Subject: Walking trainer for our clinics

We run a group of physiotherapy clinics and need a lower-limb rehabilitation exoskeleton. It should move the hips and knees of people with weak or paralysed legs as they train between parallel bars under an overhead harness, and help them to sit on a stool and rise again. Bars and harness can take the weight that the machine does not. We would take 20 a year.

Wearers weigh up to 100 kg. Hip to knee must adjust over at least 100 mm about a middle of 430, knee to shoe sole over 100 mm about 470, and the room between the hip pads over 80 mm about 320. Shoes are 240 to 280 mm long. Each hip and knee needs 47 N m steadily, 92 N m for a few seconds, and 125° a second. Hips bend 105° forward and 10° back, knees from straight to 95°. Toes must not drag, and the therapist must be able to limit the ankle's upward bend anywhere from 0 to 15°.

Our bars stand 680 mm apart. Two therapists lift the machine, so it may weigh 30 kg at most. It should run 1.5 hours on a charge at 150 W on average. It plugs into our console through an 8-pin M20 connector, which carries the control bus, the contacts of the console's stop button, and 42 V at 2 A to charge a 36 V battery.

A stop button on the machine or the console must end the torque at once, without software, and a standing patient must then sink slowly. Many patients feel little in their legs, so the driven joints must not pinch. Pads on trunk and legs must come off for washing.

A small jobbing machine shop with two fitters will build it. There is no money for moulds or press tools. Parts for one machine should cost less than 15,000 euros.

**Design reasoning**

**What a step and a chair ask**

I start with the leg in the air. The heaviest wearer's leg weighs 16 kg, and I allow 7 kg for the machine's leg below the hip. At the top of a step the centre of those 23 kg lies about 0.176 m ahead of the hip: 23 × 9.81 × 0.176 = 40 N m. With the leg set to its longest it is about 45 N m. That lasts only a moment in each step, so 47 N m steadily is enough, and the 92 N m peak leaves room for acceleration.

Rising is harder. Both knees at their peak give 184 N m, which at a lever of 0.26 m lifts 184 / 0.26 = 710 N. Wearer and machine together weigh about 1.2 kN, so bars and harness take the rest, as the brief allows.

Standing on one leg loads the structure sideways. The middle of the foot lies 78 mm inboard of the leg bar's middle, so the bar carries 1.2 kN × 78 mm = 94 N m. At the pelvis I assume the worst: the whole weight hangs at the midline from one hip, at the widest setting.

**Flat enough to pass the bars**

The links stand up to 405 mm apart, which leaves (680 − 405) / 2 = 137 mm for each drive. One alternative is a long motor lying along the thigh with bevel gears. But at the 370 mm setting the two joints leave only about 230 mm between them, and the length adjustment and cuff need that. The other is a finished actuator at each joint. I expect four of those to use up most of the parts budget, so I buy motors, gear sets and bearings separately and let the shop make the housings.

Each drive has a flat motor, 90 by 27 mm, and a flat strain wave set of 120 to 1. At 70% efficiency 0.56 × 120 × 0.7 = 47 N m. The motor gives that at 4.8 A, and at 9.4 A the joint gives 92 N m. 2,500 rpm / 120 is 125° a second. From link to cap a drive is 98 mm thick, so the machine is 405 + 2 × 98 = 601 mm wide at most.

The gear's thin cup must not carry the wearer. A crossed roller bearing, 70 by 100 by 13 mm, sits between the links. The hanging weight acts 231 mm from it and tilts it with 277 N m. On its 84 mm roller circle that is 1.2 + 2 × 277 / 84 = 7.8 kN, against a rating of 27.7 kN. The fixed link clamps the outer race and the moving link the inner one. A fitter picks a shim for each race, so the bores need no heroic depth tolerance.

All four drives share their pieces except the links, the handed shield and a small guard, so the shop turns housings in batches. Eighty caps a year would never pay for a mould; caps, shields and the lumbar shell are printed.

Each driven joint ends on steps 3.3 mm high, milled in one piece with the fixed link. I estimate 840 N m if a drive runs on to one at full speed, which presses the face with 840 / 0.047 / (17.2 × 2.8) = 370 MPa. Alloy 6061 would yield, so the links are 7075. The gear takes the same shock, 18 times its rating, where such sets stand about four times for a moment; after such a run-on it must be replaced. The controller ends each move 3° early.

**One leg for many wearers**

A stock of fixed links would mean a dozen lengths for each limb, and a bare friction clamp can slip under a patient. I choose a bar, 28 by 16 mm, that slides in a channel and is held by a pointed pin in holes 10 mm apart. The pin's 4.8 mm nose shears at 1,200 / 18 = 67 MPa. A set screw presses on the bar's edge to take out the play, and a third screw keeps the bar from coming out.

A closed channel is awkward on a plain mill. I mill it open from plate and close it with a 3 mm laser-cut cover. Where groove and hole weaken the bar, its section modulus is about 900 mm³, so single stance gives 94,000 / 900 = 104 MPa.

The pelvis uses the same lock: two slides in a crossbar, and a milled arm from each slide to its hip. The thigh's cuff lies behind the leg, to lift it. The shank's lies over the shin, where a sinking wearer presses with up to 92 / 0.137 = 670 N when the cuff is set at its highest. Both are rolled from 4 mm 7075.

**Feet that need no motor**

Driven ankles would add two drives at the far end of the leg, and their cost. Holding up the toe needs only about 2 N m for foot, shoe and plate. A spring of 167 N on a 30 mm arm gives 5 N m. Behind the same arm an M10 screw sets the upward limit from 0 to 20°. The heaviest wearer on the ball of one foot puts 150 N m on it, or 5 kN.

The strut turns in a milled clevis on the outer side of a 6 mm foot plate, and a printed binding takes the wearer's own shoe.

**Power, and stopping without brakes**

The pack behind the pelvis holds a 36 V, 7 Ah battery: 252 Wh / 150 W = 1.7 hours. Four joints braking at their rating return 4 × 47 × 2.18 × 0.7 = 290 W, so a 4.7 ohm resistor takes about 415 W off the rail in short bursts.

Friction brakes would lock a patient half-way down, and add thickness and cost. Instead, two stop loops run through both buttons. One opens the drives' supply and the other gates the motor bridges. Relays then short the motors, which drag as the knee sinks. I estimate 5° a second under 56 N m.

One screened cable, 8.5 mm thick, serves each drive. The knee's hangs in a loop behind the hip and slides through an eye on the thigh, with slack for full flexion and the longest setting. Split glands let a cable out with its plugs on.

**Building and mending it**

Drives are built on the bench: bearing and links first, then gear, then the motor on its plate. Feet go on to their struts, struts and knees into their channels, and both legs on to the crossbar, which already carries its slides and the pack's tray and boards. Cables follow, then caps, shelf, battery and lid, and last the belt and lumbar shell with their pads. Three screws free a cap, and four the pack's lid.

**Against the brief**

- Wearer of 100 kg: the bar's 104 MPa is well under 7075's yield of about 500 MPa. Fatigue at its holes, and the hip arms and ring screws under 277 N m, need sums before release; then to be tested under load.
- Lengths: met. Hip to knee 370 to 490 mm; knee to insole 410 to 530 mm.
- Hip pads: met, 273 to 373 mm apart, in steps of 20.
- Shoes: met, with three toe-strap stations for 240, 260 and 280 mm.
- Torque and speed: not shown yet. At an assumed 70% efficiency the sums just reach 47 N m at 125° a second, and 92 N m for seconds at lower speed. The gear maker's efficiency must confirm that; to be tested warm and on a low battery.
- Range: met. Short of the stops, hips go 117° forward and 12° back, knees from 0 to 107°.
- Toe lift and ankle limit: met, 5 N m and 0 to 20°.
- Bars: met, 601 mm at the widest.
- Mass: I budgeted 21 kg; the pieces and wire add up to nearer 24.5 kg. Met either way; to be weighed.
- Running time: 1.7 hours on paper with a new battery, which leaves little for losses and ageing; to be tested. Below 225 Wh the battery must be replaced.
- Console: met, with the M20 socket, bus, stop contacts and charging inlet. The wiring list still calls the cable's plug M23; that must be put right to M20 before the cable is made.
- Stop and slow sinking: provided in the wiring; to be tested.
- Pinching: the shield leaves a slot of 3.9 mm, and the stops are low; to be tested with a probe.
- Washing: met; the trunk and leg pads hang on hook tape.
- Shop: met. There are no moulds or press tools. Steel-rule dies would cut soft sheet faster, but those are press tools too, so foam, rubber and webbing are cut with a knife round templates. That takes the fitters longer: I allow 5 minutes for each of the 36 pieces, or 3 hours a machine.
- Cost: not costed; quotes for all parts must be added up against the 15,000 euros. Separate drive components, shared housings, printed caps, and no brakes or ankle motors serve it.

Some weak spots stay open. The ankle's axis lies about 30 mm below the wearer's own, so the cuffs will shift a little on the leg. The shank's bar keeps only 56 mm in its channel at the longest setting; the cover and its M3 screws have yet to be calculated for 94 N m there. There, too, a leg held straight out needs 23 × 9.81 × 0.46 = 104 N m, more than the hip's peak. The controller must bar that pose, and the clinics must be asked whether they need it.

design.py (build123d, millimetres) builds the pieces and their assembly, and ends with product, the parts list, where each made piece names the folder of its shop programs. Its other words: bodies: what moves as one, the first standing still; joins: how the copies of a body hold; joints: a tree, each at 0 in the pose drawn; flexible: thin and springy; stops: copies that meet at the end of a range; couples: gears, screws, belts and cables; followers: pushed along until they touch; springs: their two ends; order: each copy with the way it comes from, and how far; show: about six seconds of the product at work; slings: cloth or cord fast to two bodies; carries: the load of its use; yearly: how many are made in a year; spec: the ratings, loads, sizes and flows of such a product; drives: what moves each axis; tools: tool points with their payload; balances: it walks, flies, swims or balances; harnesses: wires and cables with their ends, holds and runs, cut to length. Part 1 of 4:

FILE: design.py
"""Lower-limb rehabilitation exoskeleton: driven hips and knees, sprung ankles, set by hand to its wearer."""

import math
from typing import NamedTuple

from build123d import *


# ---------------------------------------------------------------- axes
# The wearer faces -x. A leg's pieces have Y up the leg and Z outward from the links' inner face.
ANKLE_Z, SHANK, THIGH = 75, 410, 430
KNEE_Z = ANKLE_Z + SHANK
HIP_Z = KNEE_Z + THIGH
WIDTH = 365  # between the hip arms
WIDTHS, THIGHS, SHANKS = (305, 405), (370, 490), (350, 470)  # least and greatest settings
HIP_FLEXION, HIP_EXTENSION, KNEE_FLEXION, KNEE_EXTENSION, TOE_UP, TOE_DOWN = 120, 15, 110, 3, 20, 30  # at the stops
# The controller ends each move 3 degrees short of a stop, so with the knee straight, and slows over the 10 degrees before that.
RATIO, RATED_NM, PEAK_NM, SPEED = 120, 47, 92, 125  # 0.56 and 1.09 N m at the motor, 2500 rpm, 70 % efficient

# ---------------------------------------------------------------- holes and bands
PITCH = {2: 0.4, 3: 0.5, 4: 0.7, 5: 0.8, 6: 1, 8: 1.25, 10: 1.5, 16: 1.5}
CLEAR = {2: 2.4, 3: 3.4, 4: 4.5, 5: 5.5, 6: 6.6, 8: 8.4}
SINK = {d: 2.24 * d for d in (3, 4, 5)}  # ISO 10642 heads
LEAD_IN, FIT, DOWEL, DOWEL_PRESS, RIVET_HOLE = 0.5, 0.02, 4, 3.97, 4.2  # FIT comes off a pilot's radius
DOWEL_FREE = 4.2  # a pilot centres and the screws carry the torque, so a dowel only clocks the piece that goes over it
CLOSE_FIT = 0.003  # on the three pilots that centre the wave generator, h5 in H6; its run-out is checked to 0.03
UP = (Align.CENTER, Align.CENTER, Align.MIN)


class Holes(NamedTuple):
    """Like holes square to a plane, from their mouth at start to end. kind: drill, flat, ream or tap."""

    at: list
    d: float
    start: float
    end: float
    kind: str = "drill"
    blind: bool = False
    sink: float = 0
    plane: Plane = Plane.XY

    @property
    def pilot(self):
        """The drill's diameter, and how far it goes on under a blind thread or reamed seat."""
        if self.kind == "tap":
            return round(self.d - PITCH[self.d] + 0.01, 1), 3 * PITCH[self.d]
        if self.kind == "ream":
            return round(self.d - 0.2, 1) if self.d < 13 else round(self.d) - 0.25, 1
        return self.d, 0


class Band(NamedTuple):
    """A strip standing astride the XY plane, half its width to each side. Its middle line runs through lengths and (radius, angle to the left) bends."""

    start: tuple
    heading: float
    path: list
    thick: float
    wide: float
    corner: float = 0


def around(radius, angles):
    """Points on a circle; 0 is straight down, 90 toward +X."""
    return [(radius * math.sin(math.radians(a)), -radius * math.cos(math.radians(a))) for a in angles]


def evenly(radius, count, first=0):
    return around(radius, [first + k * 360 / count for k in range(count)])


def grid(xs, ys):
    return [(x, y) for x in xs for y in ys]


def both(*sizes):
    return [side * size for size in sizes for side in (-1, 1)]


ALONG_Y = Plane((0, 0, 0), x_dir=(0, 0, 1), z_dir=(0, 1, 0))  # its points are (z, x)

# ---------------------------------------------------------------- catalogue units: crossed roller bearing, shaft seal, circlip, pillar, rocker switch
BEARING_D = 70  # bore
BEARING_OD = 100  # outer diameter
BEARING_B = 13  # width
BEARING_PITCH = 84.2  # rollers' circle
BEARING_ROLLER = 4.9  # roller diameter, about
BEARING_SEAM = 100  # diameter at which the split shows
LIP_D = 12  # shaft diameter
LIP_OD = 22  # outer diameter, of the housing's bore
LIP_W = 5  # width
LIP_DUST = 0  # dust lips: 0 for type A, 1 for type AS
CIRCLIP_T = 1  # ring thickness
CIRCLIP_LUG = 3.7  # height of the lugs, across the ring
CIRCLIP_B = 2.2  # ring's width opposite the gap
CIRCLIP_HOLE = 1.7  # plier holes
CIRCLIP_WIDE = 3.4  # width of a lug, along the ring
CIRCLIP_GROOVE = 15.2  # groove diameter, DIN 471
CIRCLIP_SLOT = 1.1  # groove width
CIRCLIP_GAP = 3.3  # gap between the lugs, fitted
PILLAR_M = 3  # both threads, major diameter
PILLAR_PITCH = 0.5  # thread pitch
PILLAR_L = 30  # length of the hexagon, the height that it gives
PILLAR_STUD = 6  # stud length
PILLAR_AF = 5.5  # width across flats
PILLAR_DEPTH = 6  # female thread depth
SWITCH_HOLE = 20  # hole in the panel
SWITCH_BEZEL = 23  # bezel's diameter
SWITCH_LIP = 2  # bezel's height above the panel
SWITCH_PANEL_MIN = 0.8  # thinnest panel
SWITCH_PANEL_MAX = 2.5  # thickest panel
SWITCH_DEPTH = 14  # body behind the panel's front, without terminals
SWITCH_BALL = 16.6  # rocker's diameter
SWITCH_TIP = 10  # rocker's tilt to either side
SWITCH_TABS = [(0, -3.5), (0, 3.5)]  # terminals' places
SWITCH_TAB = 4.8  # terminals' width
SWITCH_TAB_T = 0.8  # terminals' thickness
SWITCH_TAB_L = 8  # terminals' length

# ---------------------------------------------------------------- drive, from the wearer outward
NECK_T, RING_Z, BEARING_Z, HOUSING_Z, BLEND = 15.5, 16, 22, 24, 4
BEARING_BORE_R, BEARING_R, SHOULDER_R = BEARING_D / 2, BEARING_OD / 2, 46
SHIM_T, NIP, SHIM_PLAY = 0.3, 0.04, 0.2  # a shim is picked to each race's measured width, so that the link nips it by 0.02 to 0.05
BEARING_TOP = BEARING_Z + BEARING_B + SHIM_T - NIP
CUP_Z, WEB_Z, SPLINE_Z, GEAR_TOP = 38, 39, 48, 55  # flat strain wave set, size 25
SPLINE_R, CUP_R, CUP_BOSS_R, CUP_BORE_R, CUP_BOSS_T, WASHER_T = 42.5, 31.5, 20, 10, 3, 1
CAM_Z, CAM_WEB_Z, CAM_BORE_R = 48.5, 52, 12
SPIGOT_Z, PLATE_Z, MOTOR_Z, MOTOR_TOP = 58.5, 63, 67, 94
HOUSING_R, PLATE_R, MOTOR_R, CORE_SPAN = 58, 66.2, 45, (80, 87)
SHAFT_R, JOURNAL_R, INPUT_END, INPUT_NECK_R, INPUT_FLANGE_R = LIP_D / 2, 5, 45, 9.5, 19
KEY, KEY_LENGTH, KEY_Z, KEY_SEAT, KEYWAY_TOP, END_WASHER = 3, 8, 50.2, 3.2, 6.4, (12, 1)  # DIN 6885 key, ISO 7093 washer
SHAFT_END, SHAFT_TAP = INPUT_END + 0.3, 10  # short of the hub, so that the end screw draws that on to the shoulder
SEAL_R, SEAL_TOP = LIP_OD / 2, SPIGOT_Z + LIP_W  # one bore takes the seal and the motor's pilot
O_RING_Z, O_GROOVE_W, O_GROOVE_R = 61, 2, 41.35  # O-ring 82 x 1.5
PILOT_R, PILOT_Z, BOSS_R, BOSS_BLEND_R, HEAD_R = 20, 19, 39, 39.6, 41.5
RING_IN_R, RING_R, RING_SCREW_R = 44.5, 60, 54
ROOT_SCREWS = {152: (17, 16), 165: (4, 30)}  # each pair's angle, seat and length; the inner pair is long, so that it stretches and shares its load
RING_ANGLES, ROOT_ANGLES = both(15, 106, 127), both(*ROOT_SCREWS)
STOP_ANGLES, STOP_END, STOP_Z = (50, 70), 82, RING_Z - 3.3  # the screws through the extension stop, its far end, and its top
FLUTES, FLUTE_R, FLUTE_Z = evenly(70, 8, 22.5), 22, 41
HUB_SCREWS, HUB_DOWEL, HUB_SEAT = evenly(27, 6, 30), around(27, [0]), 17.5
CUP_SCREWS, SPLINE_SCREWS, CAM_SCREWS, MOTOR_SCREWS = evenly(15, 9), evenly(37.5, 12), evenly(15, 4, 45), evenly(22.5, 3)
PLATE_SCREWS, PLATE_DOWEL, RING_DOWEL = around(53, both(45, 90, 135)), around(53, [0]), around(RING_SCREW_R, [0])
LEAD_WAY, LEAD_WAY_D = around(RING_SCREW_R, [180]), 4
ENCODER_R, ENCODER_Z, ENCODER_W, READER_Z, READER_SEAT, READER_W, READER_SCREWS = 42, 17, 4.5, 13.5, 20, 13, grid(both(4.2), [53])
MOTOR_BOARD_Z, POWER_TAB, HALL_TAB, POWER_SOCKET, HALL_LEAD = 75, 67.5, -58, (8, -54, 82), (-4, -50, 81)
BOARD_T, JOINT_BOARD_Z, JOINT_BOARD_RADII, JOINT_BOARD_SPAN = 1.6, 73, (47, 64.5), (-164, -78)
JOINT_BOARD_SCREWS = around(56, [-101, -158])
SHIELD_GAP, SHIELD_T, SHIELD_SCREWS, SKIRT_T, SKIRT_END = 0.6, 2.6, evenly(35, 3, 60), 2.5, 110

# ---------------------------------------------------------------- white caps
CAP_R, CAP_TOP, CAP_WALL, CAP_EDGE = 69, 98, 2.3, 7
SPOUT_W, SPOUT_END, SPOUT_TOP, SPOUT_EDGE = 28, 96, 91, 6
LAMP, LAMP_HOLE = around(59, [-141])[0], 5.5
CAP_SCREWS, GUARD_SCREWS, SADDLE_SCREWS = around(63, [-50, 45, 150]), around(63, [82, 108]), grid(both(7), [62])
LOOM_D, LOOM_Z, TIE_Y, SADDLE_T, GUARD_T = 8.5, 81, 84, 4, 4

# ---------------------------------------------------------------- links
LINK_W, LINK_T, LINK_EDGE, COVER_T, BAR_W, BAR_T, PLAY = 45, 25, 2, 3, 28, 16, 0.15
NECK_END, CHANNEL_START, THIGH_LINK, SHANK_LINK, BAR_CORNER, SLIDE_CORNER = 64, 68, 305, 244, 11, 5
ARM_ROOT_R, BAR_ROOT_R, MOUTH_FLARE = 5, 20, (2, 8)  # hip arm and thigh bar run into their rings so; the flare's width and length
THIGH_LOCK, SHANK_LOCK = (195, 238, 235), (212, 222, 235)  # stop screw, clamp screw and index pin, below the joint's axis
EDGE_SCREW = (8, 10)  # the clamp screw goes through the channel's wall, on to the bar's plain edge
GROOVE_W, GROOVE_Z, INDEX_D, INDEX_SINK, INDEX_PITCH, PIN_TIP_Z, PIN_TURNS, CLAMP_SCREW, STOP_SCREW = 8.2, 12.5, 5, 7.6, 10, 5, 10, 16, 12
TICK_W, TICK_DEEP, TICK_START, TICK_ENDS = 1, 0.2, 6, (9, 12)  # every fifth is long
RAIL = 17.5  # the covers' screws, from the middle
THIGH_COVER_SCREWS, SHANK_COVER_SCREWS = grid(both(RAIL), [-90, -140, -192, -246, -296]), grid(both(RAIL), [-90, -140, -192, -235])
GUIDE_SCREWS, GUIDE_EYE, GUIDE_FOOT, GUIDE_RADII = grid([0], [-90, -122]), (0, -150, 44), 4, (14, 8.5)

# ---------------------------------------------------------------- cuffs
SHEET_T, WEBBING_T, WEBBING_W, CUFF_T, CUFF_H, PAD_T = 6, 1.5, 50, 4, 80, 10
THIGH_PLATE, PLATE_NOTCH, PACKING_T, PACKING_SPAN = (116, 90), (50, 24), 2, (-7, 28)
CLAMP_W, CLAMP_ABOVE, CLAMP_BELOW, CLAMP_TOP, CLAMP_SEAT, CLAMP_PLAY, KNOB_Z = 86, 30, 22, 35, 20, 0.3, 11
CLAMP_SCREWS, CLAMP_SCREW_Y, CLAMP_STOP_Y, KNOB_Y = grid(both(33), [0]), 20, 6, 12
CLAMP_WALL, CLAMP_POST, CLAMP_RELIEF_Z, TRACK_Z, CUFF_TRAVEL = 28, (-8, 19), 29, 22.5, 26
CUFF_SIDE, CUFF_BACK, CUFF_LIP, CUFF_LIP_BEND, CUFF_SCREW_PITCH, CUFF_RIVETS = 40, 30, 24, (40, 40), 28, grid([0], [-15, 0, 15])
CUFF_BAR, CUFF_SLOT, STRAP_TAB, HOOK_T = 6, 5, 24, 0.8


class Cuff(NamedTuple):
    """Its clamp's place below the joint; how far the shell lies above and ahead of that; its outer radius and rows of screws;
    how far its strap reaches toward the other leg, and the angle over which it is hooked."""

    at: float
    above: float
    ahead: float
    radius: float
    rows: list
    reach: float
    hooked: float


# The thigh's shell lies behind the leg and the shank's ahead of it, where a sinking wearer presses. The thigh's third row is for the other leg.
THIGH_CUFF = Cuff(300, 38, 8, 84, [-CUFF_SCREW_PITCH, 0, CUFF_SCREW_PITCH], 153, 45)
SHANK_CUFF = Cuff(138, -25, 0, 60, both(CUFF_SCREW_PITCH / 2), 130, 55)

# ---------------------------------------------------------------- pelvis, from the hip axis
ARM_UP, ARM_H, ARM_END, ARM_END_H, SLIDE_X = 110, 40, 144, 64, 124
SLIDE_HEAD, SLIDE_HEAD_END, SLIDE_SUNK, SLIDE_SCREWS, CORNER_RELIEF = 50, 7, 8, both(17), 3.2
SLIDE_PLAY = 0.2  # of the slide's head in its pocket
CARRIER_SCREWS, CARRIER_SEAT, CARRIER_POST = grid([45, 83], [ARM_UP]), 14.5, (-14, 22)
CLIP_X, CLIP_REACH, CLIP_T = 97, 11, 1.2  # the knee loom's P-clip
CROSSBAR, CROSSBAR_MIDDLE, WIDTH_LOCK = 260, 36, (80, 112, 120)
CROSSBAR_X = SLIDE_X + BAR_T / 2  # its open rear face
BACK_PLATE_T, BACK_PLATE_W, BACK_PLATE_SPAN, BACK_PAD = 4, 124, (64, 215), (80, 32)
BACK_PLATE_X = CROSSBAR_X - LINK_T - BACK_PLATE_T
BACK_SCREWS, CROSS_COVER_SCREWS, PACK_SCREWS = grid(both(12), both(12)), grid(both(RAIL), both(48, 76, 123)), grid(both(18.3), both(22, 102))
BELT_UP, BELT_FRONT, BELT_R, BELT_TAIL, BUCKLE_BAR, BUCKLE_BAR_R, BUCKLE_T = 171, -125, 85, 70, 35, 2, 10
BELT_Y, BELT_SCREWS = (WIDTH + WEBBING_T) / 2, grid([-6, 14], both(15))
BELLY_H, BELLY_BEND, BELLY_END, BELLY_PLATE_T = 110, (75, 42), 25, 3  # the pad inside the belt
SHELL_T, SHELL_R, SHELL_TIP, SHELL_END, SHELL_SPAN, SHELL_PLAY = 6, 70, -36, 32, (135, 240), 0.3
SHELL_X, SHELL_Y = BACK_PLATE_X - SHELL_PLAY - SHELL_T / 2, BELT_Y + (WEBBING_T + SHELL_T) / 2
SHELL_SEAT = BELT_Y + WEBBING_T / 2 + 3  # under the belt screws' sunk heads

# ---------------------------------------------------------------- pack: X to the wearer's right, Y up from the hip axis, Z rearward
PACK_X, PACK_W, PACK_SPAN, PACK_D, PACK_CORNERS = CROSSBAR_X + COVER_T, 240, (-53, 163), 78, (12, 48)
TRAY_T, TRAY_BEND, LID_T, FLANGE_W, FLANGE_H, RELIEF = 2, 2.5, 1.5, 150, 24, (3, 6.5)
LID_SCREWS, VENTS, VENT = grid([16], both(60)), grid(both(45), range(20, 101, 10)), (60, 4)
HIP_GLAND, KNEE_GLAND, TETHER, STOP_BUTTON, MAIN_SWITCH = (130, 42), (92, 57), (65, 30), (44, 48), (10, 50)  # (Y, Z) on the side walls
TETHER_LEAN, TETHER_OUT, TETHER_PLUG, TETHER_D, GLAND_D = 24, 27, 52, 13, 20
RESISTOR, RESISTOR_FOOT, RESISTOR_TAG, RESISTOR_SCREWS = (50, 15.8, 16), 2.5, 35, [(-19.85, -10.7), (19.85, 10.7)]
THERMOSTAT, THERMOSTAT_EAR, THERMOSTAT_TAB, THERMOSTAT_SCREWS = (16, 11), 0.6, 16, grid([0], both(12))  # half-inch snap disc
SHELF, RESISTOR_Y, THERMOSTAT_Y = (70, 60, 3), 14, -11  # over the control board, at the far end from the battery
BATTERY, BATTERY_Y, HOLDER_WALL, HOLDER_END = (190, 38, 68), -27, 2.4, 10
HOLDER_SCREWS = grid([BATTERY[0] / 2 + HOLDER_END / 2], both(12))
HOLDER_PLAY, BATTERY_PAD_T, BATTERY_LIFT = 0.5, 3, 2  # the pad is squeezed by a third
STANDOFF = 8
DRIVER_BOARD, POWER_BOARD, CONTROL_BOARD, BOARD_MARGIN = (74, 76), (72, 98), (66, 56), 4
DRIVER_X, HIP_DRIVER_Y, KNEE_DRIVER_Y, POWER_Y, CONTROL_Y = 75, 36, 116, 47, 126

# ---------------------------------------------------------------- ankle and foot
# X is rearward and Y up, from the ankle's axis. The strut's eye swings between two bushes in a clevis on the foot.
# A roller in the strut's tail meets a stop screw behind it and a sprung tappet ahead of it.
ANKLE_PIN_D, ANKLE_PIN_TIGHT, ANKLE_PIN_HEAD, EYE_R, STRUT_GROOVE = 16, 0.03, (30, 2), 17, 37
ANKLE_PIN_GROUND = ANKLE_PIN_D - 0.03  # with its nickel it is 16 f7, the shaft for ISO 3547 wrapped bushes
TAIL_W, ROLLER_ARM, ROLLER_R, ROLLER_W, ROLLER_PIN, SLOT_PLAY = 17, 30, 9, 8, 8, 0.1
TAIL_TAPER, EYE_BLEND = 27.5, 20  # the tail narrows from the eye's full width over this length, to pass between tappet and stop screw
BUSH, THRUST_WASHER, WASHER_SUNK = (18, 10), (30, 1.5), 0.5  # single stance, 94 N m across the hinge, presses a bush with 25 MPa
FORK_HALF = BAR_T / 2 - WASHER_SUNK + THRUST_WASHER[1] + SLOT_PLAY
CHEEK_HALF = FORK_HALF + BUSH[1]
CLEVIS_W, CHEEK_R, CLEVIS_ENDS, CLEVIS_BASE, WELL_END, WELL_FLOOR = 28, 18, (-110, 42), (-98, 22), 29, -44
BARREL_Y, BARREL_H, BARREL_STEP = -29, 22, -70  # ahead of the step the barrel is square
CLEVIS_SCREWS, CLEVIS_WINDOWS, CLEVIS_WINDOW = grid(both(8), [-90, -38, 14]), grid([-64, -12], [-51]), (42, 22)
# Set from 0 to 20 degrees, the stop screw holds up a shank that leans on it with 150 N m, the heaviest wearer on the ball of one foot.
TOE_UP_SET, ANKLE_STOP, ANKLE_NUT = 10, (10, 40), (16, 5)
TAPPET_D, TAPPET_SEAT, TAPPET_COLLAR, TAPPET_STEM, SPRING_BORE, SPRING_SEAT, ADJUSTER = 10, 38, 4, 8.5, 14.5, 99, (16, 10)  # ahead of the axis
SPRING_FOOT = TAPPET_SEAT + TAPPET_COLLAR
# Outer diameter, wire, active coils, free length. With the tappet seated at neutral it gives 167 N, and holds the toe up against 5 N m.
TOE_SPRING = (14, 2.25, 14, 71.5)
LEG_IN, FOOT_IN = 85, 70  # the middle of the wearer's leg and of the foot, from the links; the soles pass 39 apart at the least width
HEEL_X, TOE_X, HEEL_HALF, BALL_HALF, WELT = 60, -246, 52, 62, 1
SOLE_T, FOOT_PLATE_T, BINDING_T, INSOLE_T, FOOT_STRAP_T = 3, 6, 3, 3, 3
TREAD, TREAD_GAP, TREAD_SPINE = range(-220, 50, 26), 8, 30
BINDING_Z = SOLE_T + FOOT_PLATE_T
SCUFF_STRIP, SCUFF_X = (58, 13, 3), -40
BINDING_SCREWS, WING_ROOTS = grid([24, -62], both(28)) + grid([-152], both(50)), (16, -160)
FOOT_WINDOWS = [(-236, -159, -16, 16), (-214, -159, 22, 54), (-214, -159, -54, -22), (-145, -69, -16, 14), (-145, -69, -47, -22),
                (-55, 46, -16, 14), (-55, 17, -46, -22), (-81, -47, 71, 86), (-29, 5, 71, 86)]  # spans of x and y in the right plate
STRAP_LEAN = 42


class Arch(NamedTuple):
    """A foot strap: its anchor (x, z), half the binding's width there, its upright, bend, slope, sloping length, width and count of ratchets;
    how far its ladder runs on behind the slope, and the angle of the crown that the pad leaves bare at each end."""

    anchor: tuple
    half: float
    upright: float
    bend: float
    slope: float
    run: float
    wide: float
    ratchets: int
    spare: float
    bare: float


ANKLE_ARCH, TOE_ARCH = Arch((-19, 61), HEEL_HALF, 21, 30, 16, 66, 40, 2, 0, 25), Arch((-182, 32), BALL_HALF, 12, 18, 50, 40, 34, 1, 17, 18)
ARCH_TAIL, STRAP_RIVETS = 12, both(8)
TOE_STATIONS, POST, POST_HEAD = (0, 20, 40), (4, 5.5), (9, 1.5)  # the toe strap is screwed so much further back for shoes 280, 260 and 240 long
ANKLE_RATCHET, TOE_RATCHET, RATCHET_BASE, RATCHET_FLOOR = (76, 32), (60, 30), 2, 4.6
LADDER_W, LADDER_T, LADDER_PITCH, PAWL_AT, INSTEP_PAD_T = 18, 2, 4, -17, 8


def roller_shift(angle):
    """How far the roller moves along the barrel when the ankle turns so far."""
    return round(ROLLER_ARM * math.sin(math.radians(angle)), 2)


# ---------------------------------------------------------------- turned outlines, as (radius, z)
C = LEAD_IN
HOUSING_OUTSIDE = [(HOUSING_R - C, HOUSING_Z), (HOUSING_R, HOUSING_Z + C), (HOUSING_R, PLATE_Z - C), (HOUSING_R - C, PLATE_Z)]
HOUSING_BEARING_BORE = [(BEARING_R + C, HOUSING_Z), (BEARING_R, HOUSING_Z + C), (BEARING_R, BEARING_TOP), (SHOULDER_R, BEARING_TOP), (SHOULDER_R, WEB_Z), (33, WEB_Z)]
HOUSING_GEAR_BORE = [(SPLINE_R + 0.4, PLATE_Z), (SPLINE_R, PLATE_Z - 1), (SPLINE_R, SPLINE_Z), (33, SPLINE_Z)]
HUB_LINK_SIDE = [(PILOT_R - FIT - C, PILOT_Z), (PILOT_R - FIT, PILOT_Z + C), (PILOT_R - FIT, BEARING_Z), (BEARING_BORE_R - C, BEARING_Z),
                 (BEARING_BORE_R, BEARING_Z + C), (BEARING_BORE_R, BEARING_TOP), (BOSS_R, BEARING_TOP)]
HUB_GEAR_SIDE = [(CUP_BORE_R - FIT - C, CUP_Z + 2.5), (CUP_BORE_R - FIT, CUP_Z + 2), (CUP_BORE_R - FIT, CUP_Z), (CUP_BOSS_R, CUP_Z),
                 (CUP_BOSS_R + 0.4, CUP_Z - 0.4), (BOSS_R, CUP_Z - 0.4)]
PLATE_SPIGOT = [(SPLINE_R - C, SPIGOT_Z), (SPLINE_R - CLOSE_FIT, SPIGOT_Z + C), (SPLINE_R - CLOSE_FIT, PLATE_Z), (PLATE_R, PLATE_Z), (PLATE_R, MOTOR_Z)]
PLATE_BORE = [(SEAL_R + 0.3, SPIGOT_Z), (SEAL_R, SPIGOT_Z + 0.8), (SEAL_R, MOTOR_Z - 0.3), (SEAL_R + 0.3, MOTOR_Z)]
INPUT_OUTSIDE = [(INPUT_NECK_R - C, INPUT_END), (INPUT_NECK_R, INPUT_END + C), (INPUT_NECK_R, CAM_Z), (CAM_BORE_R - C, CAM_Z),
                 (CAM_BORE_R - CLOSE_FIT, CAM_Z + C), (CAM_BORE_R - CLOSE_FIT, CAM_WEB_Z), (INPUT_FLANGE_R, CAM_WEB_Z), (INPUT_FLANGE_R, GEAR_TOP)]
INPUT_BORE = [(JOURNAL_R + 0.3, GEAR_TOP), (JOURNAL_R, GEAR_TOP - 0.3), (JOURNAL_R, INPUT_END)]
PIN_DOG_R, PIN_THREAD, PIN_RELIEF_R, PIN_HEAD_R, PIN_TOP, PIN_SOCKET = 2.4, (GROOVE_Z + 0.5, LINK_T - 2), 3.1, 7, LINK_T + 7, (5, 4)
INDEX_PIN_OUTSIDE = [(0.45, PIN_TIP_Z), (PIN_DOG_R, PIN_TIP_Z + 2), (PIN_DOG_R, PIN_THREAD[0]), (3.2, PIN_THREAD[0]), (4, PIN_THREAD[0] + 0.8),
                     (4, LINK_T), (PIN_HEAD_R, LINK_T), (PIN_HEAD_R, PIN_TOP)]
ANKLE_PIN_R, ANKLE_PIN_SEAT = ANKLE_PIN_GROUND / 2, CHEEK_HALF + 2 * SLOT_PLAY  # head and circlip stand clear of the cheeks
ANKLE_PIN_TIP, ANKLE_PIN_TOP = -ANKLE_PIN_SEAT - CIRCLIP_SLOT - 1.7, ANKLE_PIN_SEAT + ANKLE_PIN_HEAD[1]
ANKLE_PIN_OUTSIDE = [(ANKLE_PIN_R - C, ANKLE_PIN_TIP), (ANKLE_PIN_R, ANKLE_PIN_TIP + C), (ANKLE_PIN_R, ANKLE_PIN_SEAT),
                     (ANKLE_PIN_HEAD[0] / 2, ANKLE_PIN_SEAT), (ANKLE_PIN_HEAD[0] / 2, ANKLE_PIN_TOP)]
TAPPET_R, COLLAR_R, STEM_R, TAPPET_END = TAPPET_D / 2 - 0.04, SPRING_BORE / 2 - 0.15, TAPPET_STEM / 2, SPRING_SEAT - roller_shift(TOE_DOWN)
TAPPET_NOSE = [(TAPPET_R - C, ROLLER_R), (TAPPET_R, ROLLER_R + C), (TAPPET_R, TAPPET_SEAT), (COLLAR_R, TAPPET_SEAT)]
TAPPET_BACK = [(STEM_R - C, TAPPET_END), (STEM_R, TAPPET_END - C), (STEM_R, SPRING_FOOT), (COLLAR_R, SPRING_FOOT)]
ROLLER_BORE_R = ROLLER_PIN / 2 + FIT

# ---------------------------------------------------------------- hole tables
HOUSING_HOLES = [
    Holes(around(RING_SCREW_R, sorted(RING_ANGLES + ROOT_ANGLES + both(*STOP_ANGLES))), 4, HOUSING_Z, HOUSING_Z + 11.5, "tap", True),
    Holes(RING_DOWEL, DOWEL_PRESS, HOUSING_Z, HOUSING_Z + 7, "ream", True),
    Holes(LEAD_WAY, LEAD_WAY_D, HOUSING_Z, HOUSING_Z + 20, blind=True),
    Holes(LEAD_WAY, LEAD_WAY_D, PLATE_Z, PLATE_Z - 20, blind=True),
    Holes(SPLINE_SCREWS, 3, SPLINE_Z, WEB_Z, "tap"),
    Holes(PLATE_SCREWS, 4, PLATE_Z, PLATE_Z - 9.5, "tap", True),
    Holes(PLATE_DOWEL, DOWEL_PRESS, PLATE_Z, PLATE_Z - 7, "ream", True)]
HUB_HOLES = [
    Holes(HUB_SCREWS, 6, BEARING_Z, BEARING_Z + 9.5, "tap", True),  # blind, so that the grease stays in
    Holes(HUB_DOWEL, DOWEL_PRESS, BEARING_Z, BEARING_Z + 6, "ream", True),
    Holes(CUP_SCREWS, 5, CUP_Z, CUP_Z - 9.5, "tap", True)]
MOTOR_PLATE_HOLES = [
    Holes(MOTOR_SCREWS, CLEAR[5], SPIGOT_Z, MOTOR_Z, sink=SINK[5]),
    Holes(PLATE_SCREWS + LEAD_WAY, CLEAR[4], PLATE_Z, MOTOR_Z),
    Holes(PLATE_DOWEL, DOWEL_FREE, PLATE_Z, MOTOR_Z),
    Holes(CAP_SCREWS, CLEAR[3], PLATE_Z, MOTOR_Z),
    Holes(SADDLE_SCREWS + JOINT_BOARD_SCREWS + GUARD_SCREWS + [(-x, y) for x, y in GUARD_SCREWS], 3, PLATE_Z, MOTOR_Z, "tap")]
INPUT_HUB_HOLES = [Holes(CAM_SCREWS, CLEAR[3], GEAR_TOP, CAM_WEB_Z)]
ROOT_COUNTERBORES = [Holes(around(RING_SCREW_R, both(angle)), 8, 0, seat, "flat", True) for angle, (seat, _) in ROOT_SCREWS.items()]
RING_HOLES = [
    *ROOT_COUNTERBORES,
    *[Holes(bores.at, CLEAR[4], bores.end, HOUSING_Z) for bores in ROOT_COUNTERBORES],
    Holes(RING_DOWEL, DOWEL_FREE, HOUSING_Z, HOUSING_Z - 4, "flat", True),
    Holes(LEAD_WAY, LEAD_WAY_D, HOUSING_Z, READER_SEAT),
    Holes(READER_SCREWS, 2, HOUSING_Z, READER_SEAT, "tap")]
GUARD_HOLES = [Holes(GUARD_SCREWS, CLEAR[3], GUARD_T / 2, -GUARD_T / 2)]
PIN_HOLES = [Holes([(0, 0)], PIN_SOCKET[0] + 0.1, PIN_TOP, PIN_TOP - PIN_SOCKET[1] - 2.5, blind=True)]
CROSSBAR_HOLES = [
    Holes(grid([0], both(*WIDTH_LOCK[::2])), 8, LINK_T, BAR_T, "tap"),
    Holes(BACK_SCREWS, 5, LINK_T, LINK_T - 10, "tap", True),
    Holes(CROSS_COVER_SCREWS, 3, 0, 8.5, "tap", True),
    Holes(PACK_SCREWS, 4, 0, 9, "tap", True),
    Holes(grid(both(WIDTH_LOCK[1]), [BAR_T / 2]), EDGE_SCREW[0], LINK_W / 2, BAR_W / 2, "tap", plane=Plane.YZ)]
CLAMP_HOLES = [
    Holes(CLAMP_SCREWS, 10, CLAMP_TOP, CLAMP_SEAT, "flat", True),
    Holes(CLAMP_SCREWS, CLEAR[5], CLAMP_SEAT, -COVER_T),
    Holes([(0, CLAMP_SCREW_Y)], 8, CLAMP_TOP, LINK_T, "tap"),
    Holes([(0, CLAMP_STOP_Y)], 4, CLAMP_TOP, LINK_T, "tap"),
    *[Holes([(KNOB_Y, KNOB_Z)], 6, side * CLAMP_W / 2, side * LINK_W / 2, "tap", plane=Plane.YZ) for side in (-1, 1)]]
BARREL, CLEVIS_FOOT = [(BARREL_Y, 0)], BINDING_Z - ANKLE_Z
CLEVIS_HOLES = [
    Holes(BARREL, SPRING_BORE, CLEVIS_ENDS[0], -TAPPET_SEAT, "flat", True, plane=Plane.YZ),
    Holes(BARREL, ADJUSTER[0], CLEVIS_ENDS[0], 3 - TAPPET_END, "tap", True, plane=Plane.YZ),  # screwed right in, the adjuster locks the toe level
    Holes(BARREL, TAPPET_D, -TAPPET_SEAT, -CHEEK_R, "ream", plane=Plane.YZ),
    Holes([(0, 0)], BUSH[0], *both(CHEEK_HALF), "ream")]
CLEVIS_JIG_HOLES = [
    Holes(BARREL, ANKLE_STOP[0], CLEVIS_ENDS[1], WELL_END - 3, "tap", plane=Plane.YZ),
    Holes(CLEVIS_SCREWS, 5, CLEVIS_FOOT, CLEVIS_FOOT + 12, "tap", True, plane=ALONG_Y)]
ANKLE_PIN_HOLES = [Holes([(0, 0)], 10, ANKLE_PIN_TIP, CHEEK_HALF - 3, blind=True)]  # for lightness
SHELF_SCREWS = [(x, RESISTOR_Y + y) for x, y in RESISTOR_SCREWS], [(x, THERMOSTAT_Y + y) for x, y in THERMOSTAT_SCREWS]
BACK_PLATE_HOLES = [Holes([(x, ARM_UP + y) for x, y in BACK_SCREWS], CLEAR[5], 0, BACK_PLATE_T, sink=SINK[5])]
SHELL_SCREWS = [(x, BELT_UP + z) for x, z in BELT_SCREWS]
CARRIER_HOLES = [Holes(CARRIER_SCREWS, 5, SHEET_T / 2, -SHEET_T / 2, "tap"), Holes(SHELL_SCREWS, 4, SHEET_T / 2, -SHEET_T / 2, "tap")]


def cuff_screws(cuff):
    """On its plate, with X rearward."""
    return [(x - cuff.ahead, y + cuff.above) for x, y in grid(both(CUFF_SCREW_PITCH / 2), cuff.rows[:2])]


def cuff_plate_holes(cuff):
    return [Holes(CLAMP_SCREWS, 5, SHEET_T / 2, -SHEET_T / 2, "tap"), Holes(cuff_screws(cuff), 4, SHEET_T / 2, -SHEET_T / 2, "tap")]


def cuff_holes(cuff):
    return [Holes(grid(cuff.rows, both(CUFF_SCREW_PITCH / 2)), CLEAR[4], CUFF_T, 0, sink=SINK[4], plane=ALONG_Y),
            Holes(CUFF_RIVETS, RIVET_HOLE, 0, -CUFF_T, plane=cuff_end(cuff))]


def settings(lengths):
    return [lengths[0] + k * INDEX_PITCH for k in range(round((lengths[1] - lengths[0]) / INDEX_PITCH) + 1)]


def index_holes(lengths, lock):
    """One hole for each setting, from the bar's own end of the length. Its cone draws the pin in from 3 mm off."""
    return Holes([(0, length - lock[2]) for length in settings(lengths)], INDEX_D, GROOVE_Z, 0, sink=INDEX_SINK)


def outer_link_holes(cover_screws, lock):
    """Both walls are tapped for the clamp screw, which goes in from the front on either leg."""
    return [Holes(HUB_SCREWS, 11, 0, HUB_SEAT, "flat", True),
            Holes(HUB_SCREWS, CLEAR[6], BEARING_Z, HUB_SEAT),
            Holes(HUB_DOWEL, DOWEL_FREE, BEARING_Z, BEARING_Z - 5.5, "flat", True),
            Holes(SHIELD_SCREWS, 3, 0, 4.5, "tap", True),
            Holes([(0, -y) for y in lock[::2]], 8, LINK_T, BAR_T, "tap"),
            Holes(cover_screws, 3, 0, 8.5, "tap", True),
            *[Holes([(-lock[1], BAR_T / 2)], EDGE_SCREW[0], side * LINK_W / 2, side * BAR_W / 2, "tap", plane=Plane.YZ) for side in (-1, 1)]]


def ring_screws(stop):
    """The sunk screws of a fixed ring with its extension stop on that side: those in the ring's floor, and those in the stop."""
    return around(RING_SCREW_R, sorted(RING_ANGLES + [-stop * a for a in STOP_ANGLES])), around(RING_SCREW_R, [stop * a for a in STOP_ANGLES])


def ring_holes(stop):
    return [Holes(at, CLEAR[4], z, HOUSING_Z, sink=SINK[4]) for at, z in zip(ring_screws(stop), (RING_Z, STOP_Z))] + RING_HOLES


def thigh_bar_holes(front):
    return ring_holes(front) + [index_holes(THIGHS, THIGH_LOCK)]


def hip_arm_holes(rear):
    return ring_holes(rear) + [Holes([(rear * SLIDE_X, ARM_UP + y) for y in SLIDE_SCREWS], CLEAR[8], BAR_T, SLIDE_SUNK),
                               Holes([(rear * x, y) for x, y in CARRIER_SCREWS], 10, BAR_T, CARRIER_SEAT, "flat", True),
                               Holes([(rear * x, y) for x, y in CARRIER_SCREWS], CLEAR[5], CARRIER_SEAT, 0),
                               Holes([(rear * CLIP_X, ARM_UP)], 4, BAR_T, 6.5, "tap", True)]


def cover_holes(screws):
    return [Holes(screws, CLEAR[3], -COVER_T, 0, sink=SINK[3])]


HALF_WIDTHS = (WIDTHS[0] / 2, WIDTHS[1] / 2)
THIGH_LINK_HOLES = outer_link_holes(THIGH_COVER_SCREWS, THIGH_LOCK) + [Holes(GUIDE_SCREWS, 4, LINK_T, BAR_T, "tap")]
SHANK_LINK_HOLES = outer_link_holes(SHANK_COVER_SCREWS, SHANK_LOCK)
CROSS_COVER_HOLES = cover_holes(CROSS_COVER_SCREWS) + [Holes(PACK_SCREWS, CLEAR[4], -COVER_T, 0)]
STRUT_HOLES = [
    index_holes(SHANKS, SHANK_LOCK),
    Holes([(0, -ROLLER_ARM)], ROLLER_PIN - FIT, BAR_T, 0, "ream")]
EYE_BORE = Holes([(0, 0)], ANKLE_PIN_GROUND - ANKLE_PIN_TIGHT, BAR_T - WASHER_SUNK, 0, "ream")
SLIDE_HOLES = [index_holes(HALF_WIDTHS, WIDTH_LOCK), Holes(grid([BAR_T / 2], SLIDE_SCREWS), 8, -SLIDE_SUNK, SLIDE_HEAD_END - 1, "tap", True, plane=ALONG_Y)]


def board_screws(size, x=0, y=0):
    return [(x + a, y + b) for a, b in grid(both(size[0] / 2 - BOARD_MARGIN), both(size[1] / 2 - BOARD_MARGIN))]


BOARD_SCREWS = [p for at in grid(both(DRIVER_X), [HIP_DRIVER_Y, KNEE_DRIVER_Y]) for p in board_screws(DRIVER_BOARD, *at)]
BOARD_SCREWS += board_screws(POWER_BOARD, 0, POWER_Y)
PILLARS = board_screws(CONTROL_BOARD, 0, CONTROL_Y)
STANDOFFS = BOARD_SCREWS + PILLARS
SHELF_HOLES = [Holes(board_screws(CONTROL_BOARD), CLEAR[3], SHELF[2], 0), Holes(sum(SHELF_SCREWS, []), 3, SHELF[2], 0, "tap")]
TRAY_SCREWS = [(y, ARM_UP + x) for x, y in PACK_SCREWS]
BATTERY_SCREWS = [(side * x, BATTERY_Y + y) for side in (-1, 1) for x, y in HOLDER_SCREWS]
TRAY_BACK_HOLES = [(STANDOFFS, 4.2), (TRAY_SCREWS, CLEAR[4]), (BATTERY_SCREWS, CLEAR[3])]
GLAND_HOLES = [(HIP_GLAND, GLAND_D + 0.3), (KNEE_GLAND, GLAND_D + 0.3)]
TRAY_WALL_HOLES = {-1: [*GLAND_HOLES, (TETHER, 20.3)], 1: [*GLAND_HOLES, (STOP_BUTTON, 22.3), (MAIN_SWITCH, SWITCH_HOLE)]}
CLINCH_HOLE = 5.4  # for an M4 self-clinching nut


# ---------------------------------------------------------------- bands
def cuff_lip():
    """The tip of a cuff's short lip, on its outer face. X runs toward the cuff plate."""
    radius, angle = CUFF_LIP_BEND
    along, out = Vector(1, 0).rotate(Axis.Z, -angle), Vector(0, -1).rotate(Axis.Z, -angle)
    return Plane(Vector(-CUFF_SIDE / 2, radius) + out * radius - along * CUFF_LIP, x_dir=along, z_dir=out)


def cuff_end(cuff):
    """On the outer face of its long end, where the strap is riveted."""
    return Plane((CUFF_SIDE / 2 + cuff.radius, cuff.radius + CUFF_BACK / 2, 0), x_dir=(0, 1, 0), z_dir=(1, 0, 0))


def cuff_band(cuff, depth, thick, more=0, bare=0):
    """An open L, in which a thick or a thin leg lies, so deep inside the cuff's outer face. Y is toward the other leg."""
    inset, (radius, angle) = depth + thick / 2, CUFF_LIP_BEND
    start = cuff_lip().from_local_coords((bare, 0, -inset))
    path = [CUFF_LIP - bare, (radius - inset, angle), CUFF_SIDE, (cuff.radius - inset, 90), CUFF_BACK + more / 2]
    return Band((start.X, start.Y), -angle, path, thick, CUFF_H + more, 10)


def strap_band(cuff):
    """From its rivets round the leg, through the slot in the lip, and back on to its own hook tape. Its end stands off as a tab."""
    angle, turn, ease = CUFF_LIP_BEND[1], (CUFF_T + WEBBING_T) / 2, 10
    tip, x = cuff_lip().from_local_coords((0, 0, -CUFF_T - WEBBING_T / 2)), CUFF_SIDE / 2 + cuff.radius + WEBBING_T / 2
    corner, bow = cuff.reach - cuff.radius - CUFF_BACK, (cuff.reach - tip.Y) / (1 + math.cos(math.radians(angle)))
    across = x - corner - tip.X - bow * math.sin(math.radians(angle))
    closing = math.acos((bow + WEBBING_T + HOOK_T - ease) / (bow + 2 * turn - ease))
    round_leg = [CUFF_BACK, (corner, 90), across, (bow, 180 - angle), CUFF_BAR]
    back = [CUFF_BAR, (ease, -math.degrees(closing)), (bow + 2 * turn - ease) * math.sin(closing), (bow + WEBBING_T + HOOK_T, -cuff.hooked), 3, (ease, 60), STRAP_TAB]
    return Band((x, cuff.radius), 90, [*round_leg, (turn, -180), *back], WEBBING_T, WEBBING_W, 8)


def arch_knee(arch):
    """Where the sloping length of a foot strap begins, on its middle line."""
    slope = math.radians(arch.slope)
    return arch.half + FOOT_STRAP_T / 2 - arch.bend * (1 - math.cos(slope)), arch.upright + arch.bend * math.sin(slope)


def arch_band(arch):
    """One side of the arch, fastened to the binding."""
    return Band((arch.half + FOOT_STRAP_T / 2, -ARCH_TAIL), 90, [ARCH_TAIL + arch.upright, (arch.bend, arch.slope), arch.run], FOOT_STRAP_T, arch.wide, 14)


def ladder_band(arch):
    """The toothed band over the foot, from the outer ratchet to the inner one, or to rivets where there is none."""
    slope, step = math.radians(arch.slope), RATCHET_FLOOR * (2 - arch.ratchets) / 2
    start, run = ratchet_seat(arch, 1).from_local_coords((-arch.run / 2 - arch.spare, 0, RATCHET_FLOOR + LADDER_T / 2)), arch.run + arch.spare
    crown, shift = (start.X - run * math.sin(slope)) / math.cos(slope) - step, step * math.tan(slope)
    return Band((start.X, start.Y), 90 + arch.slope, [run - shift, (crown, 180 - 2 * arch.slope), arch.run + shift], LADDER_T, LADDER_W, 6)


def instep_band(arch):
    """The pad under the ladder's crown."""
    ladder, bare, end = ladder_band(arch), arch.bare, 7
    (crown, angle), inset = ladder.path[1], (LADDER_T + INSTEP_PAD_T) / 2
    start = (band_stations(ladder)[1][0] * Pos(0, crown) * Rot(0, 0, bare) * Pos(-end, inset - crown)).position
    return Band((start.X, start.Y), ladder.heading + bare, [end, (crown - inset, angle - 2 * bare), end], INSTEP_PAD_T, arch.wide, 6)


def lumbar_band(start, inset, thick, wide, corner=0):
    """Along the left half of the shell, from that x to its end before the back plate."""
    path = [SHELL_X - SHELL_R - start, (SHELL_R - inset, 90), SHELL_Y - SHELL_R - SHELL_END]
    return Band((start, inset - SHELL_Y), 0, path, thick, wide, corner)


THIGH_SHELL, SHANK_SHELL = (cuff_band(cuff, 0, CUFF_T) for cuff in (THIGH_CUFF, SHANK_CUFF))
THIGH_PAD, SHANK_PAD = (cuff_band(cuff, CUFF_T, PAD_T, 6, CUFF_BAR + CUFF_SLOT) for cuff in (THIGH_CUFF, SHANK_CUFF))
THIGH_STRAP, SHANK_STRAP = strap_band(THIGH_CUFF), strap_band(SHANK_CUFF)
LUMBAR_PAD = lumbar_band(CARRIER_POST[1] + 1, (SHELL_T + PAD_T) / 2, PAD_T, 60, 6)


def belt_band():
    """One half, from the pad carrier's post. Its end turns about the buckle's bar and back on to hook tape."""
    front, turn = BELT_Y - BELT_R - BUCKLE_BAR, BUCKLE_BAR_R + WEBBING_T / 2
    path = [CARRIER_POST[1] - BELT_FRONT - BELT_R, (BELT_R, -90), front, (turn, 180), front, (BELT_R + 2 * turn, BELT_TAIL), 10]
    return Band((CARRIER_POST[1], -BELT_Y), 180, path, WEBBING_T, WEBBING_W, 4)


def belly_band(depth, thick, less=0):
    """Across the front of the belt and into both its bends, so deep inside the webbing."""
    (outer, wrap), inset, tip = BELLY_BEND, depth + thick / 2, BELLY_END - less
    start = Vector(BELT_FRONT + WEBBING_T / 2 + outer, BELT_R - BELT_Y) + Vector(inset - outer, -tip).rotate(Axis.Z, wrap)
    path = [tip, (outer - inset, -wrap), 2 * (BELT_Y - BELT_R), (outer - inset, -wrap), tip]
    return Band((start.X, start.Y), 90 + wrap, path, thick, BELLY_H - 2 * less, tip - 1)


BELLY_PLATE, BELLY_PAD = belly_band(0, BELLY_PLATE_T, 5), belly_band(BELLY_PLATE_T, PAD_T)


# ================================================================ features that many pieces share
def outline(*corners):
    """A face through corners (x, y) or (x, y, radius)."""
    with BuildSketch(mode=Mode.PRIVATE) as sketch:
        points = [c[:2] for c in corners]
        clockwise = sum((b[0] - a[0]) * (b[1] + a[1]) for a, b in zip(points, points[1:] + points[:1])) > 0
        Polygon(*(points[::-1] if clockwise else points), align=None)
        for x, y, radius in (c for c in corners if len(c) == 3 and c[2]):
            fillet(sketch.vertices().sort_by_distance((x, y, 0))[0], radius)
    return sketch.sketch


def mirrored_outline(*corners):
    """A face through those corners and their images across the Y axis."""
    return outline(*corners, *[(-x, *rest) for x, *rest in corners[::-1]])


def span(x0, x1, y0, y1, radius=0):
    return outline((x0, y0, radius), (x1, y0, radius), (x1, y1, radius), (x0, y1, radius))


def annulus(outer, inner=0, at=((0, 0),)):
    with BuildSketch(mode=Mode.PRIVATE) as sketch:
        with Locations(*at):
            Circle(outer)
            if inner:
                Circle(inner, mode=Mode.SUBTRACT)
    return sketch.sketch


def slots(at, length, width, turn=0):
    with BuildSketch(mode=Mode.PRIVATE) as sketch:
        with Locations(*at):
            SlotOverall(length, width, rotation=turn)
    return sketch.sketch


def hexagon(flats):
    with BuildSketch(mode=Mode.PRIVATE) as sketch:
        RegularPolygon(flats / 2, 6, major_radius=False)
    return sketch.sketch


def pad(sketch, start, end, plane=Plane.XY, mode=Mode.ADD):
    """Extrudes a sketch between two heights over a plane."""
    extrude(plane.offset(start) * sketch, amount=end - start, dir=plane.z_dir, mode=mode)


def pocket(sketch, start, end, plane=Plane.XY):
    pad(sketch, start, end, plane, Mode.SUBTRACT)


def turned(*corners, mode=Mode.ADD):
    """Revolves a section of (radius, z) about Z."""
    revolve(Plane.XZ * outline(*corners), Axis.Z, mode=mode)


def blend(x, z):
    """The fillet in a corner at (x, z), which opens toward greater x and z."""
    return span(x, x + BLEND, z, z + BLEND) - annulus(BLEND, at=[(x + BLEND, z + BLEND)])


def drill(table):
    for holes in table:
        way = math.copysign(1, holes.end - holes.start)
        pocket(annulus(holes.d / 2, at=holes.at), holes.start, holes.end, holes.plane)
        core, further = holes.pilot
        if holes.blind and further:
            pocket(annulus(core / 2, at=holes.at), holes.end, holes.end + way * further, holes.plane)
        if holes.sink:
            with Locations(*[holes.plane.location * Location((x, y, holes.start), (90 - 90 * way, 0, 0)) for x, y in holes.at]):
                Cone(holes.sink / 2, holes.d / 2, (holes.sink - holes.d) / 2, align=UP, mode=Mode.SUBTRACT)


def band_stations(band):
    """The ends of each length of its middle line, and the ends and middle of each bend."""
    here, stations = Location((*band.start, 0), band.heading), []
    for step in band.path:
        if isinstance(step, tuple):
            radius = math.copysign(*step)
            marks = [here * Pos(0, radius) * Rot(0, 0, step[1] * part) * Pos(0, -radius) for part in (0, 0.5, 1)]
        else:
            marks = [here, here * Pos(step, 0)]
        stations.append(marks)
        here = marks[-1]
    return stations


def band_face(band):
    """The edge of a band, seen along Z, and its two ends."""
    stations = band_stations(band)
    ends = stations[0][0], stations[-1][-1]
    with BuildSketch(mode=Mode.PRIVATE) as sketch:
        with BuildLine():
            for marks in stations:
                for side in both(band.thick / 2):
                    (Line if len(marks) == 2 else ThreePointArc)(*[(mark * Pos(0, side)).position for mark in marks])
            for end in ends:
                Line(*[(end * Pos(0, side)).position for side in both(band.thick / 2)])
        make_face()
    return sketch.sketch, [end.position for end in ends]


def banded(band, holes=()):
    face, ends = band_face(band)
    with BuildPart() as strip:
        pad(face, -band.wide / 2, band.wide / 2)
        if band.corner:
            corners = [end + Vector(0, 0, z) for end in ends for z in both(band.wide / 2)]
            fillet([e for e in strip.edges() if any((e.center() - c).length < 0.01 for c in corners)], band.corner)
        drill(holes)
    return strip.part

def plate(sketch, start, end, holes=()):
    with BuildPart() as flat:
        pad(sketch, start, end)
        drill(holes)
    return flat.part


def swept_neck(angle):
    """The room that the moving link takes at that angle, and all that lies beyond its edge."""
    beyond = -math.copysign(4 * RING_R, angle)
    return Rot(0, 0, angle) * span(math.copysign(LINK_W / 2, angle), beyond, -2 * RING_R, 2 * RING_R)


# ================================================================ drive
def make_drive_housing():
    with BuildPart() as housing:
        turned(*HOUSING_OUTSIDE, *HOUSING_GEAR_BORE, *HOUSING_BEARING_BORE[::-1])
        pocket(annulus(FLUTE_R, at=FLUTES), FLUTE_Z, PLATE_Z)
        drill(HOUSING_HOLES)
    return housing.part


def make_output_hub():
    with BuildPart() as hub:
        turned((0, PILOT_Z), *HUB_LINK_SIDE, *HUB_GEAR_SIDE[::-1], (0, HUB_GEAR_SIDE[0][1]))
        drill(HUB_HOLES)
    return hub.part


def make_inner_race_shim():
    return plate(annulus(BOSS_R, BEARING_BORE_R + SHIM_PLAY), 0, SHIM_T)


def make_outer_race_shim():
    return plate(annulus(BEARING_R - SHIM_PLAY, SHOULDER_R), 0, SHIM_T)


def make_cup_washer():
    return plate(annulus(CUP_BOSS_R, CUP_BORE_R + 0.3), 0, WASHER_T, [Holes(CUP_SCREWS, CLEAR[5], 0, WASHER_T)])


def make_motor_plate():
    with BuildPart() as disc:
        turned(*PLATE_SPIGOT, *PLATE_BORE[::-1])
        pocket(annulus(SPLINE_R, O_GROOVE_R), O_RING_Z - O_GROOVE_W / 2, O_RING_Z + O_GROOVE_W / 2)
        drill(MOTOR_PLATE_HOLES)
    return disc.part


def make_input_hub():
    with BuildPart() as hub:
        turned(*INPUT_OUTSIDE, *INPUT_BORE)
        pocket(span(0, KEYWAY_TOP, *both(KEY / 2)), INPUT_END, GEAR_TOP)
        drill(INPUT_HUB_HOLES)
    return hub.part


def make_joint_shield():
    """Turns with the moving link. Its skirt runs over the extension stop ahead of the link, and leaves a slot under 4 mm"""
    top, edge = STOP_Z - SHIELD_GAP, LINK_W / 2 + SHIELD_GAP
    with BuildPart() as shield:
        turned((0, -SHIELD_T), (RING_R - 1, -SHIELD_T), (RING_R, 1 - SHIELD_T), (RING_R, top), (0, top))
        with BuildSketch(Plane.XY.offset(-SHIELD_GAP)):
            Circle(RING_R - SKIRT_T)
            add(Rot(0, 0, SKIRT_END) * span(-SKIRT_T, 0, -CAP_R, 0), mode=Mode.SUBTRACT)
            add([Rot(0, 0, SKIRT_END) * span(0, CAP_R, -CAP_R, 0), span(-CAP_R, edge, -CAP_R, CAP_R)])
            Circle(HEAD_R + SHIELD_GAP)
        extrude(amount=STOP_Z, mode=Mode.SUBTRACT)
        pad(annulus(HEAD_R), -SHIELD_GAP, 0)
        drill([Holes(SHIELD_SCREWS, CLEAR[3], -SHIELD_T, 0, sink=SINK[3])])
    return shield.part


def make_mirrored_joint_shield():
    with BuildPart() as shield:
        add(mirror(make_joint_shield(), Plane.YZ, mode=Mode.PRIVATE))
    return shield.part


def spout_section(inset):
    half = SPOUT_W / 2 - inset
    return outline((PLATE_Z, -half), (SPOUT_TOP - inset, -half, SPOUT_EDGE - inset), (SPOUT_TOP - inset, half, SPOUT_EDGE - inset), (PLATE_Z, half))


def make_drive_cap():
    inside, roof, mouth = CAP_R - CAP_WALL, CAP_TOP - CAP_WALL, LOOM_D + 1.5
    with BuildPart() as cap:
        turned((0, PLATE_Z), (CAP_R, PLATE_Z), (CAP_R, CAP_TOP, CAP_EDGE), (0, CAP_TOP))
        pad(spout_section(0), HOUSING_R, SPOUT_END, ALONG_Y)
        turned((0, PLATE_Z), (inside, PLATE_Z), (inside, roof, CAP_EDGE - CAP_WALL), (0, roof), mode=Mode.SUBTRACT)
        pocket(spout_section(CAP_WALL), HOUSING_R, SPOUT_END - CAP_WALL, ALONG_Y)
        pocket(slots([(PLATE_Z, 0)], 2 * (LOOM_Z - PLATE_Z) + mouth, mouth), CAP_R, SPOUT_END, ALONG_Y)
        pad(annulus(4.5, at=CAP_SCREWS), MOTOR_Z, roof)  # bosses for heat-set inserts
        pocket(annulus(2, at=CAP_SCREWS), MOTOR_Z, MOTOR_Z + 7)
        pocket(annulus(LAMP_HOLE / 2, at=[LAMP]), roof - 1, CAP_TOP)
    return cap.part


def make_cable_saddle():
    """Closes the back of the spout and carries the loom on a bridge for its tie"""
    half, seat = SPOUT_W / 2 - CAP_WALL - 0.3, LOOM_Z - LOOM_D / 2
    with BuildPart() as saddle:
        pad(span(-half, half, HOUSING_R, SPOUT_END - CAP_WALL - 0.3, 1), MOTOR_Z, MOTOR_Z + SADDLE_T)
        pad(span(-3.6, 3.6, TIE_Y - 6, SPOUT_END), MOTOR_Z, seat - 1)
        pad(span(-3.6, 3.6, TIE_Y - 6, TIE_Y + 6), seat - 1, seat)
        pocket(span(TIE_Y - 2.5, TIE_Y + 2.5, MOTOR_Z + SADDLE_T, seat - 3), -half, half, Plane.YZ)
        drill([Holes(SADDLE_SCREWS, CLEAR[3], MOTOR_Z, MOTOR_Z + SADDLE_T)])
    return saddle.part


def guard(*corners):
    """A white plate behind the motor plate, round the housing."""
    with BuildPart() as shield:
        pad(outline(*corners), -GUARD_T / 2, GUARD_T / 2)
        pocket(annulus(HOUSING_R + 0.5), -GUARD_T, GUARD_T)
        drill(GUARD_HOLES)
    return shield.part


def make_knee_guard():
    """Its tail hangs ahead of the shank, under the cap."""
    return guard((48, 26), (65, 26, 3), (72, 0, 40), (72, -48, 50), (55, -76, 2), (50, -72, 2), (61, -52, 12), (56, -32, 6), (46, -30))


def make_hip_fender():
    """Its nub stands out behind the cap."""
    return guard((50, -16), (67, -16, 3), (68, 22, 3), (80, 28, 3), (76, 37, 3), (62, 30, 3), (46, 30))


# ================================================================ links
def fixed_ring(flexion, extension, limb, root_radius):
    """The ring that clamps the bearing's outer race to the housing. Its thick root carries the limb.
    A low step beside the root ends flexion, where link and limb still stand apart in an open V. Another, on the side of extension's sign,
    ends extension. Both are too low to trap a finger. A drive that runs on at full speed, 840 N m at most, presses their faces with 370 MPa."""
    with BuildSketch(mode=Mode.PRIVATE) as whole:
        Circle(RING_R)
        add(limb)
        fillet([v for v in whole.vertices() if abs(math.hypot(v.X, v.Y) - RING_R) < 0.01 and v.Y > 1], root_radius)
        Circle(RING_IN_R, mode=Mode.SUBTRACT)
    with BuildSketch(mode=Mode.PRIVATE) as swept:
        add([swept_neck(flexion), swept_neck(-flexion)])
        Circle(RING_R + 1, mode=Mode.INTERSECT)
    with BuildSketch(mode=Mode.PRIVATE) as stop:
        add(annulus(RING_R, RING_IN_R))
        add(outline((0, 0), *around(2 * RING_R, [0, math.copysign(STOP_END, extension)])), mode=Mode.INTERSECT)
        add(swept_neck(extension), mode=Mode.SUBTRACT)
    pad(whole.sketch, 0, HOUSING_Z)
    turned((RING_R, HOUSING_Z), (RING_R, BAR_T, BLEND), (THIGH, BAR_T), (THIGH, HOUSING_Z), mode=Mode.SUBTRACT)
    pocket(swept.sketch, 0, RING_Z)
    pad(stop.sketch, STOP_Z, RING_Z)
    for side in (-1, 1):
        pocket(span(side * LINK_W / 2, side * RING_R, 0, NECK_END), 0, STOP_Z)
    turned((0, BEARING_Z), (BEARING_R, BEARING_Z), (BEARING_R, HOUSING_Z - C), (BEARING_R + C, HOUSING_Z), (0, HOUSING_Z), mode=Mode.SUBTRACT)
    pocket(span(-READER_W / 2 - 0.5, READER_W / 2 + 0.5, BEARING_BORE_R, HOUSING_R - 0.5, 3.2), 0, READER_SEAT)


def groove(start, end):
    return slots([(0, (start + end) / 2)], end - start, GROOVE_W, 90)


def ticks(lengths, mouth):
    """The ends of each tick of a bar's scale, which is read at the mouth of its channel."""
    return [((TICK_START, length - mouth), (TICK_ENDS[k % 5 == 0], length - mouth)) for k, length in enumerate(settings(lengths))]


def lock_groove(lengths, lock, mouth, start=None):
    """The stop screw's tip runs in it, and meets its end at the longest setting."""
    pocket(groove(start or lengths[0] - lock[2] - 5, lengths[1] - lock[0] + 4), GROOVE_Z, BAR_T)
    for (x0, y), (x1, _) in ticks(lengths, mouth):
        pocket(slots([((x0 + x1) / 2, y)], x1 - x0 + TICK_W, TICK_W), BAR_T - TICK_DEEP, BAR_T)


def bar_outline(start, end):
    return outline((-BAR_W / 2, start), (BAR_W / 2, start), (BAR_W / 2, end, BAR_CORNER), (-BAR_W / 2, end, BAR_CORNER))


def channel_body(start, end):
    half = LINK_W / 2
    pad(outline((0, -half), (LINK_T - LINK_EDGE, -half), (LINK_T, LINK_EDGE - half), (LINK_T, half - LINK_EDGE), (LINK_T - LINK_EDGE, half), (0, half)), start, end, ALONG_Y)


def channel(start, end, bar_corner):
    pocket(span(*both((BAR_W + PLAY) / 2), start, end + math.copysign(BAR_W, end), bar_corner - 0.5), 0, BAR_T + PLAY)
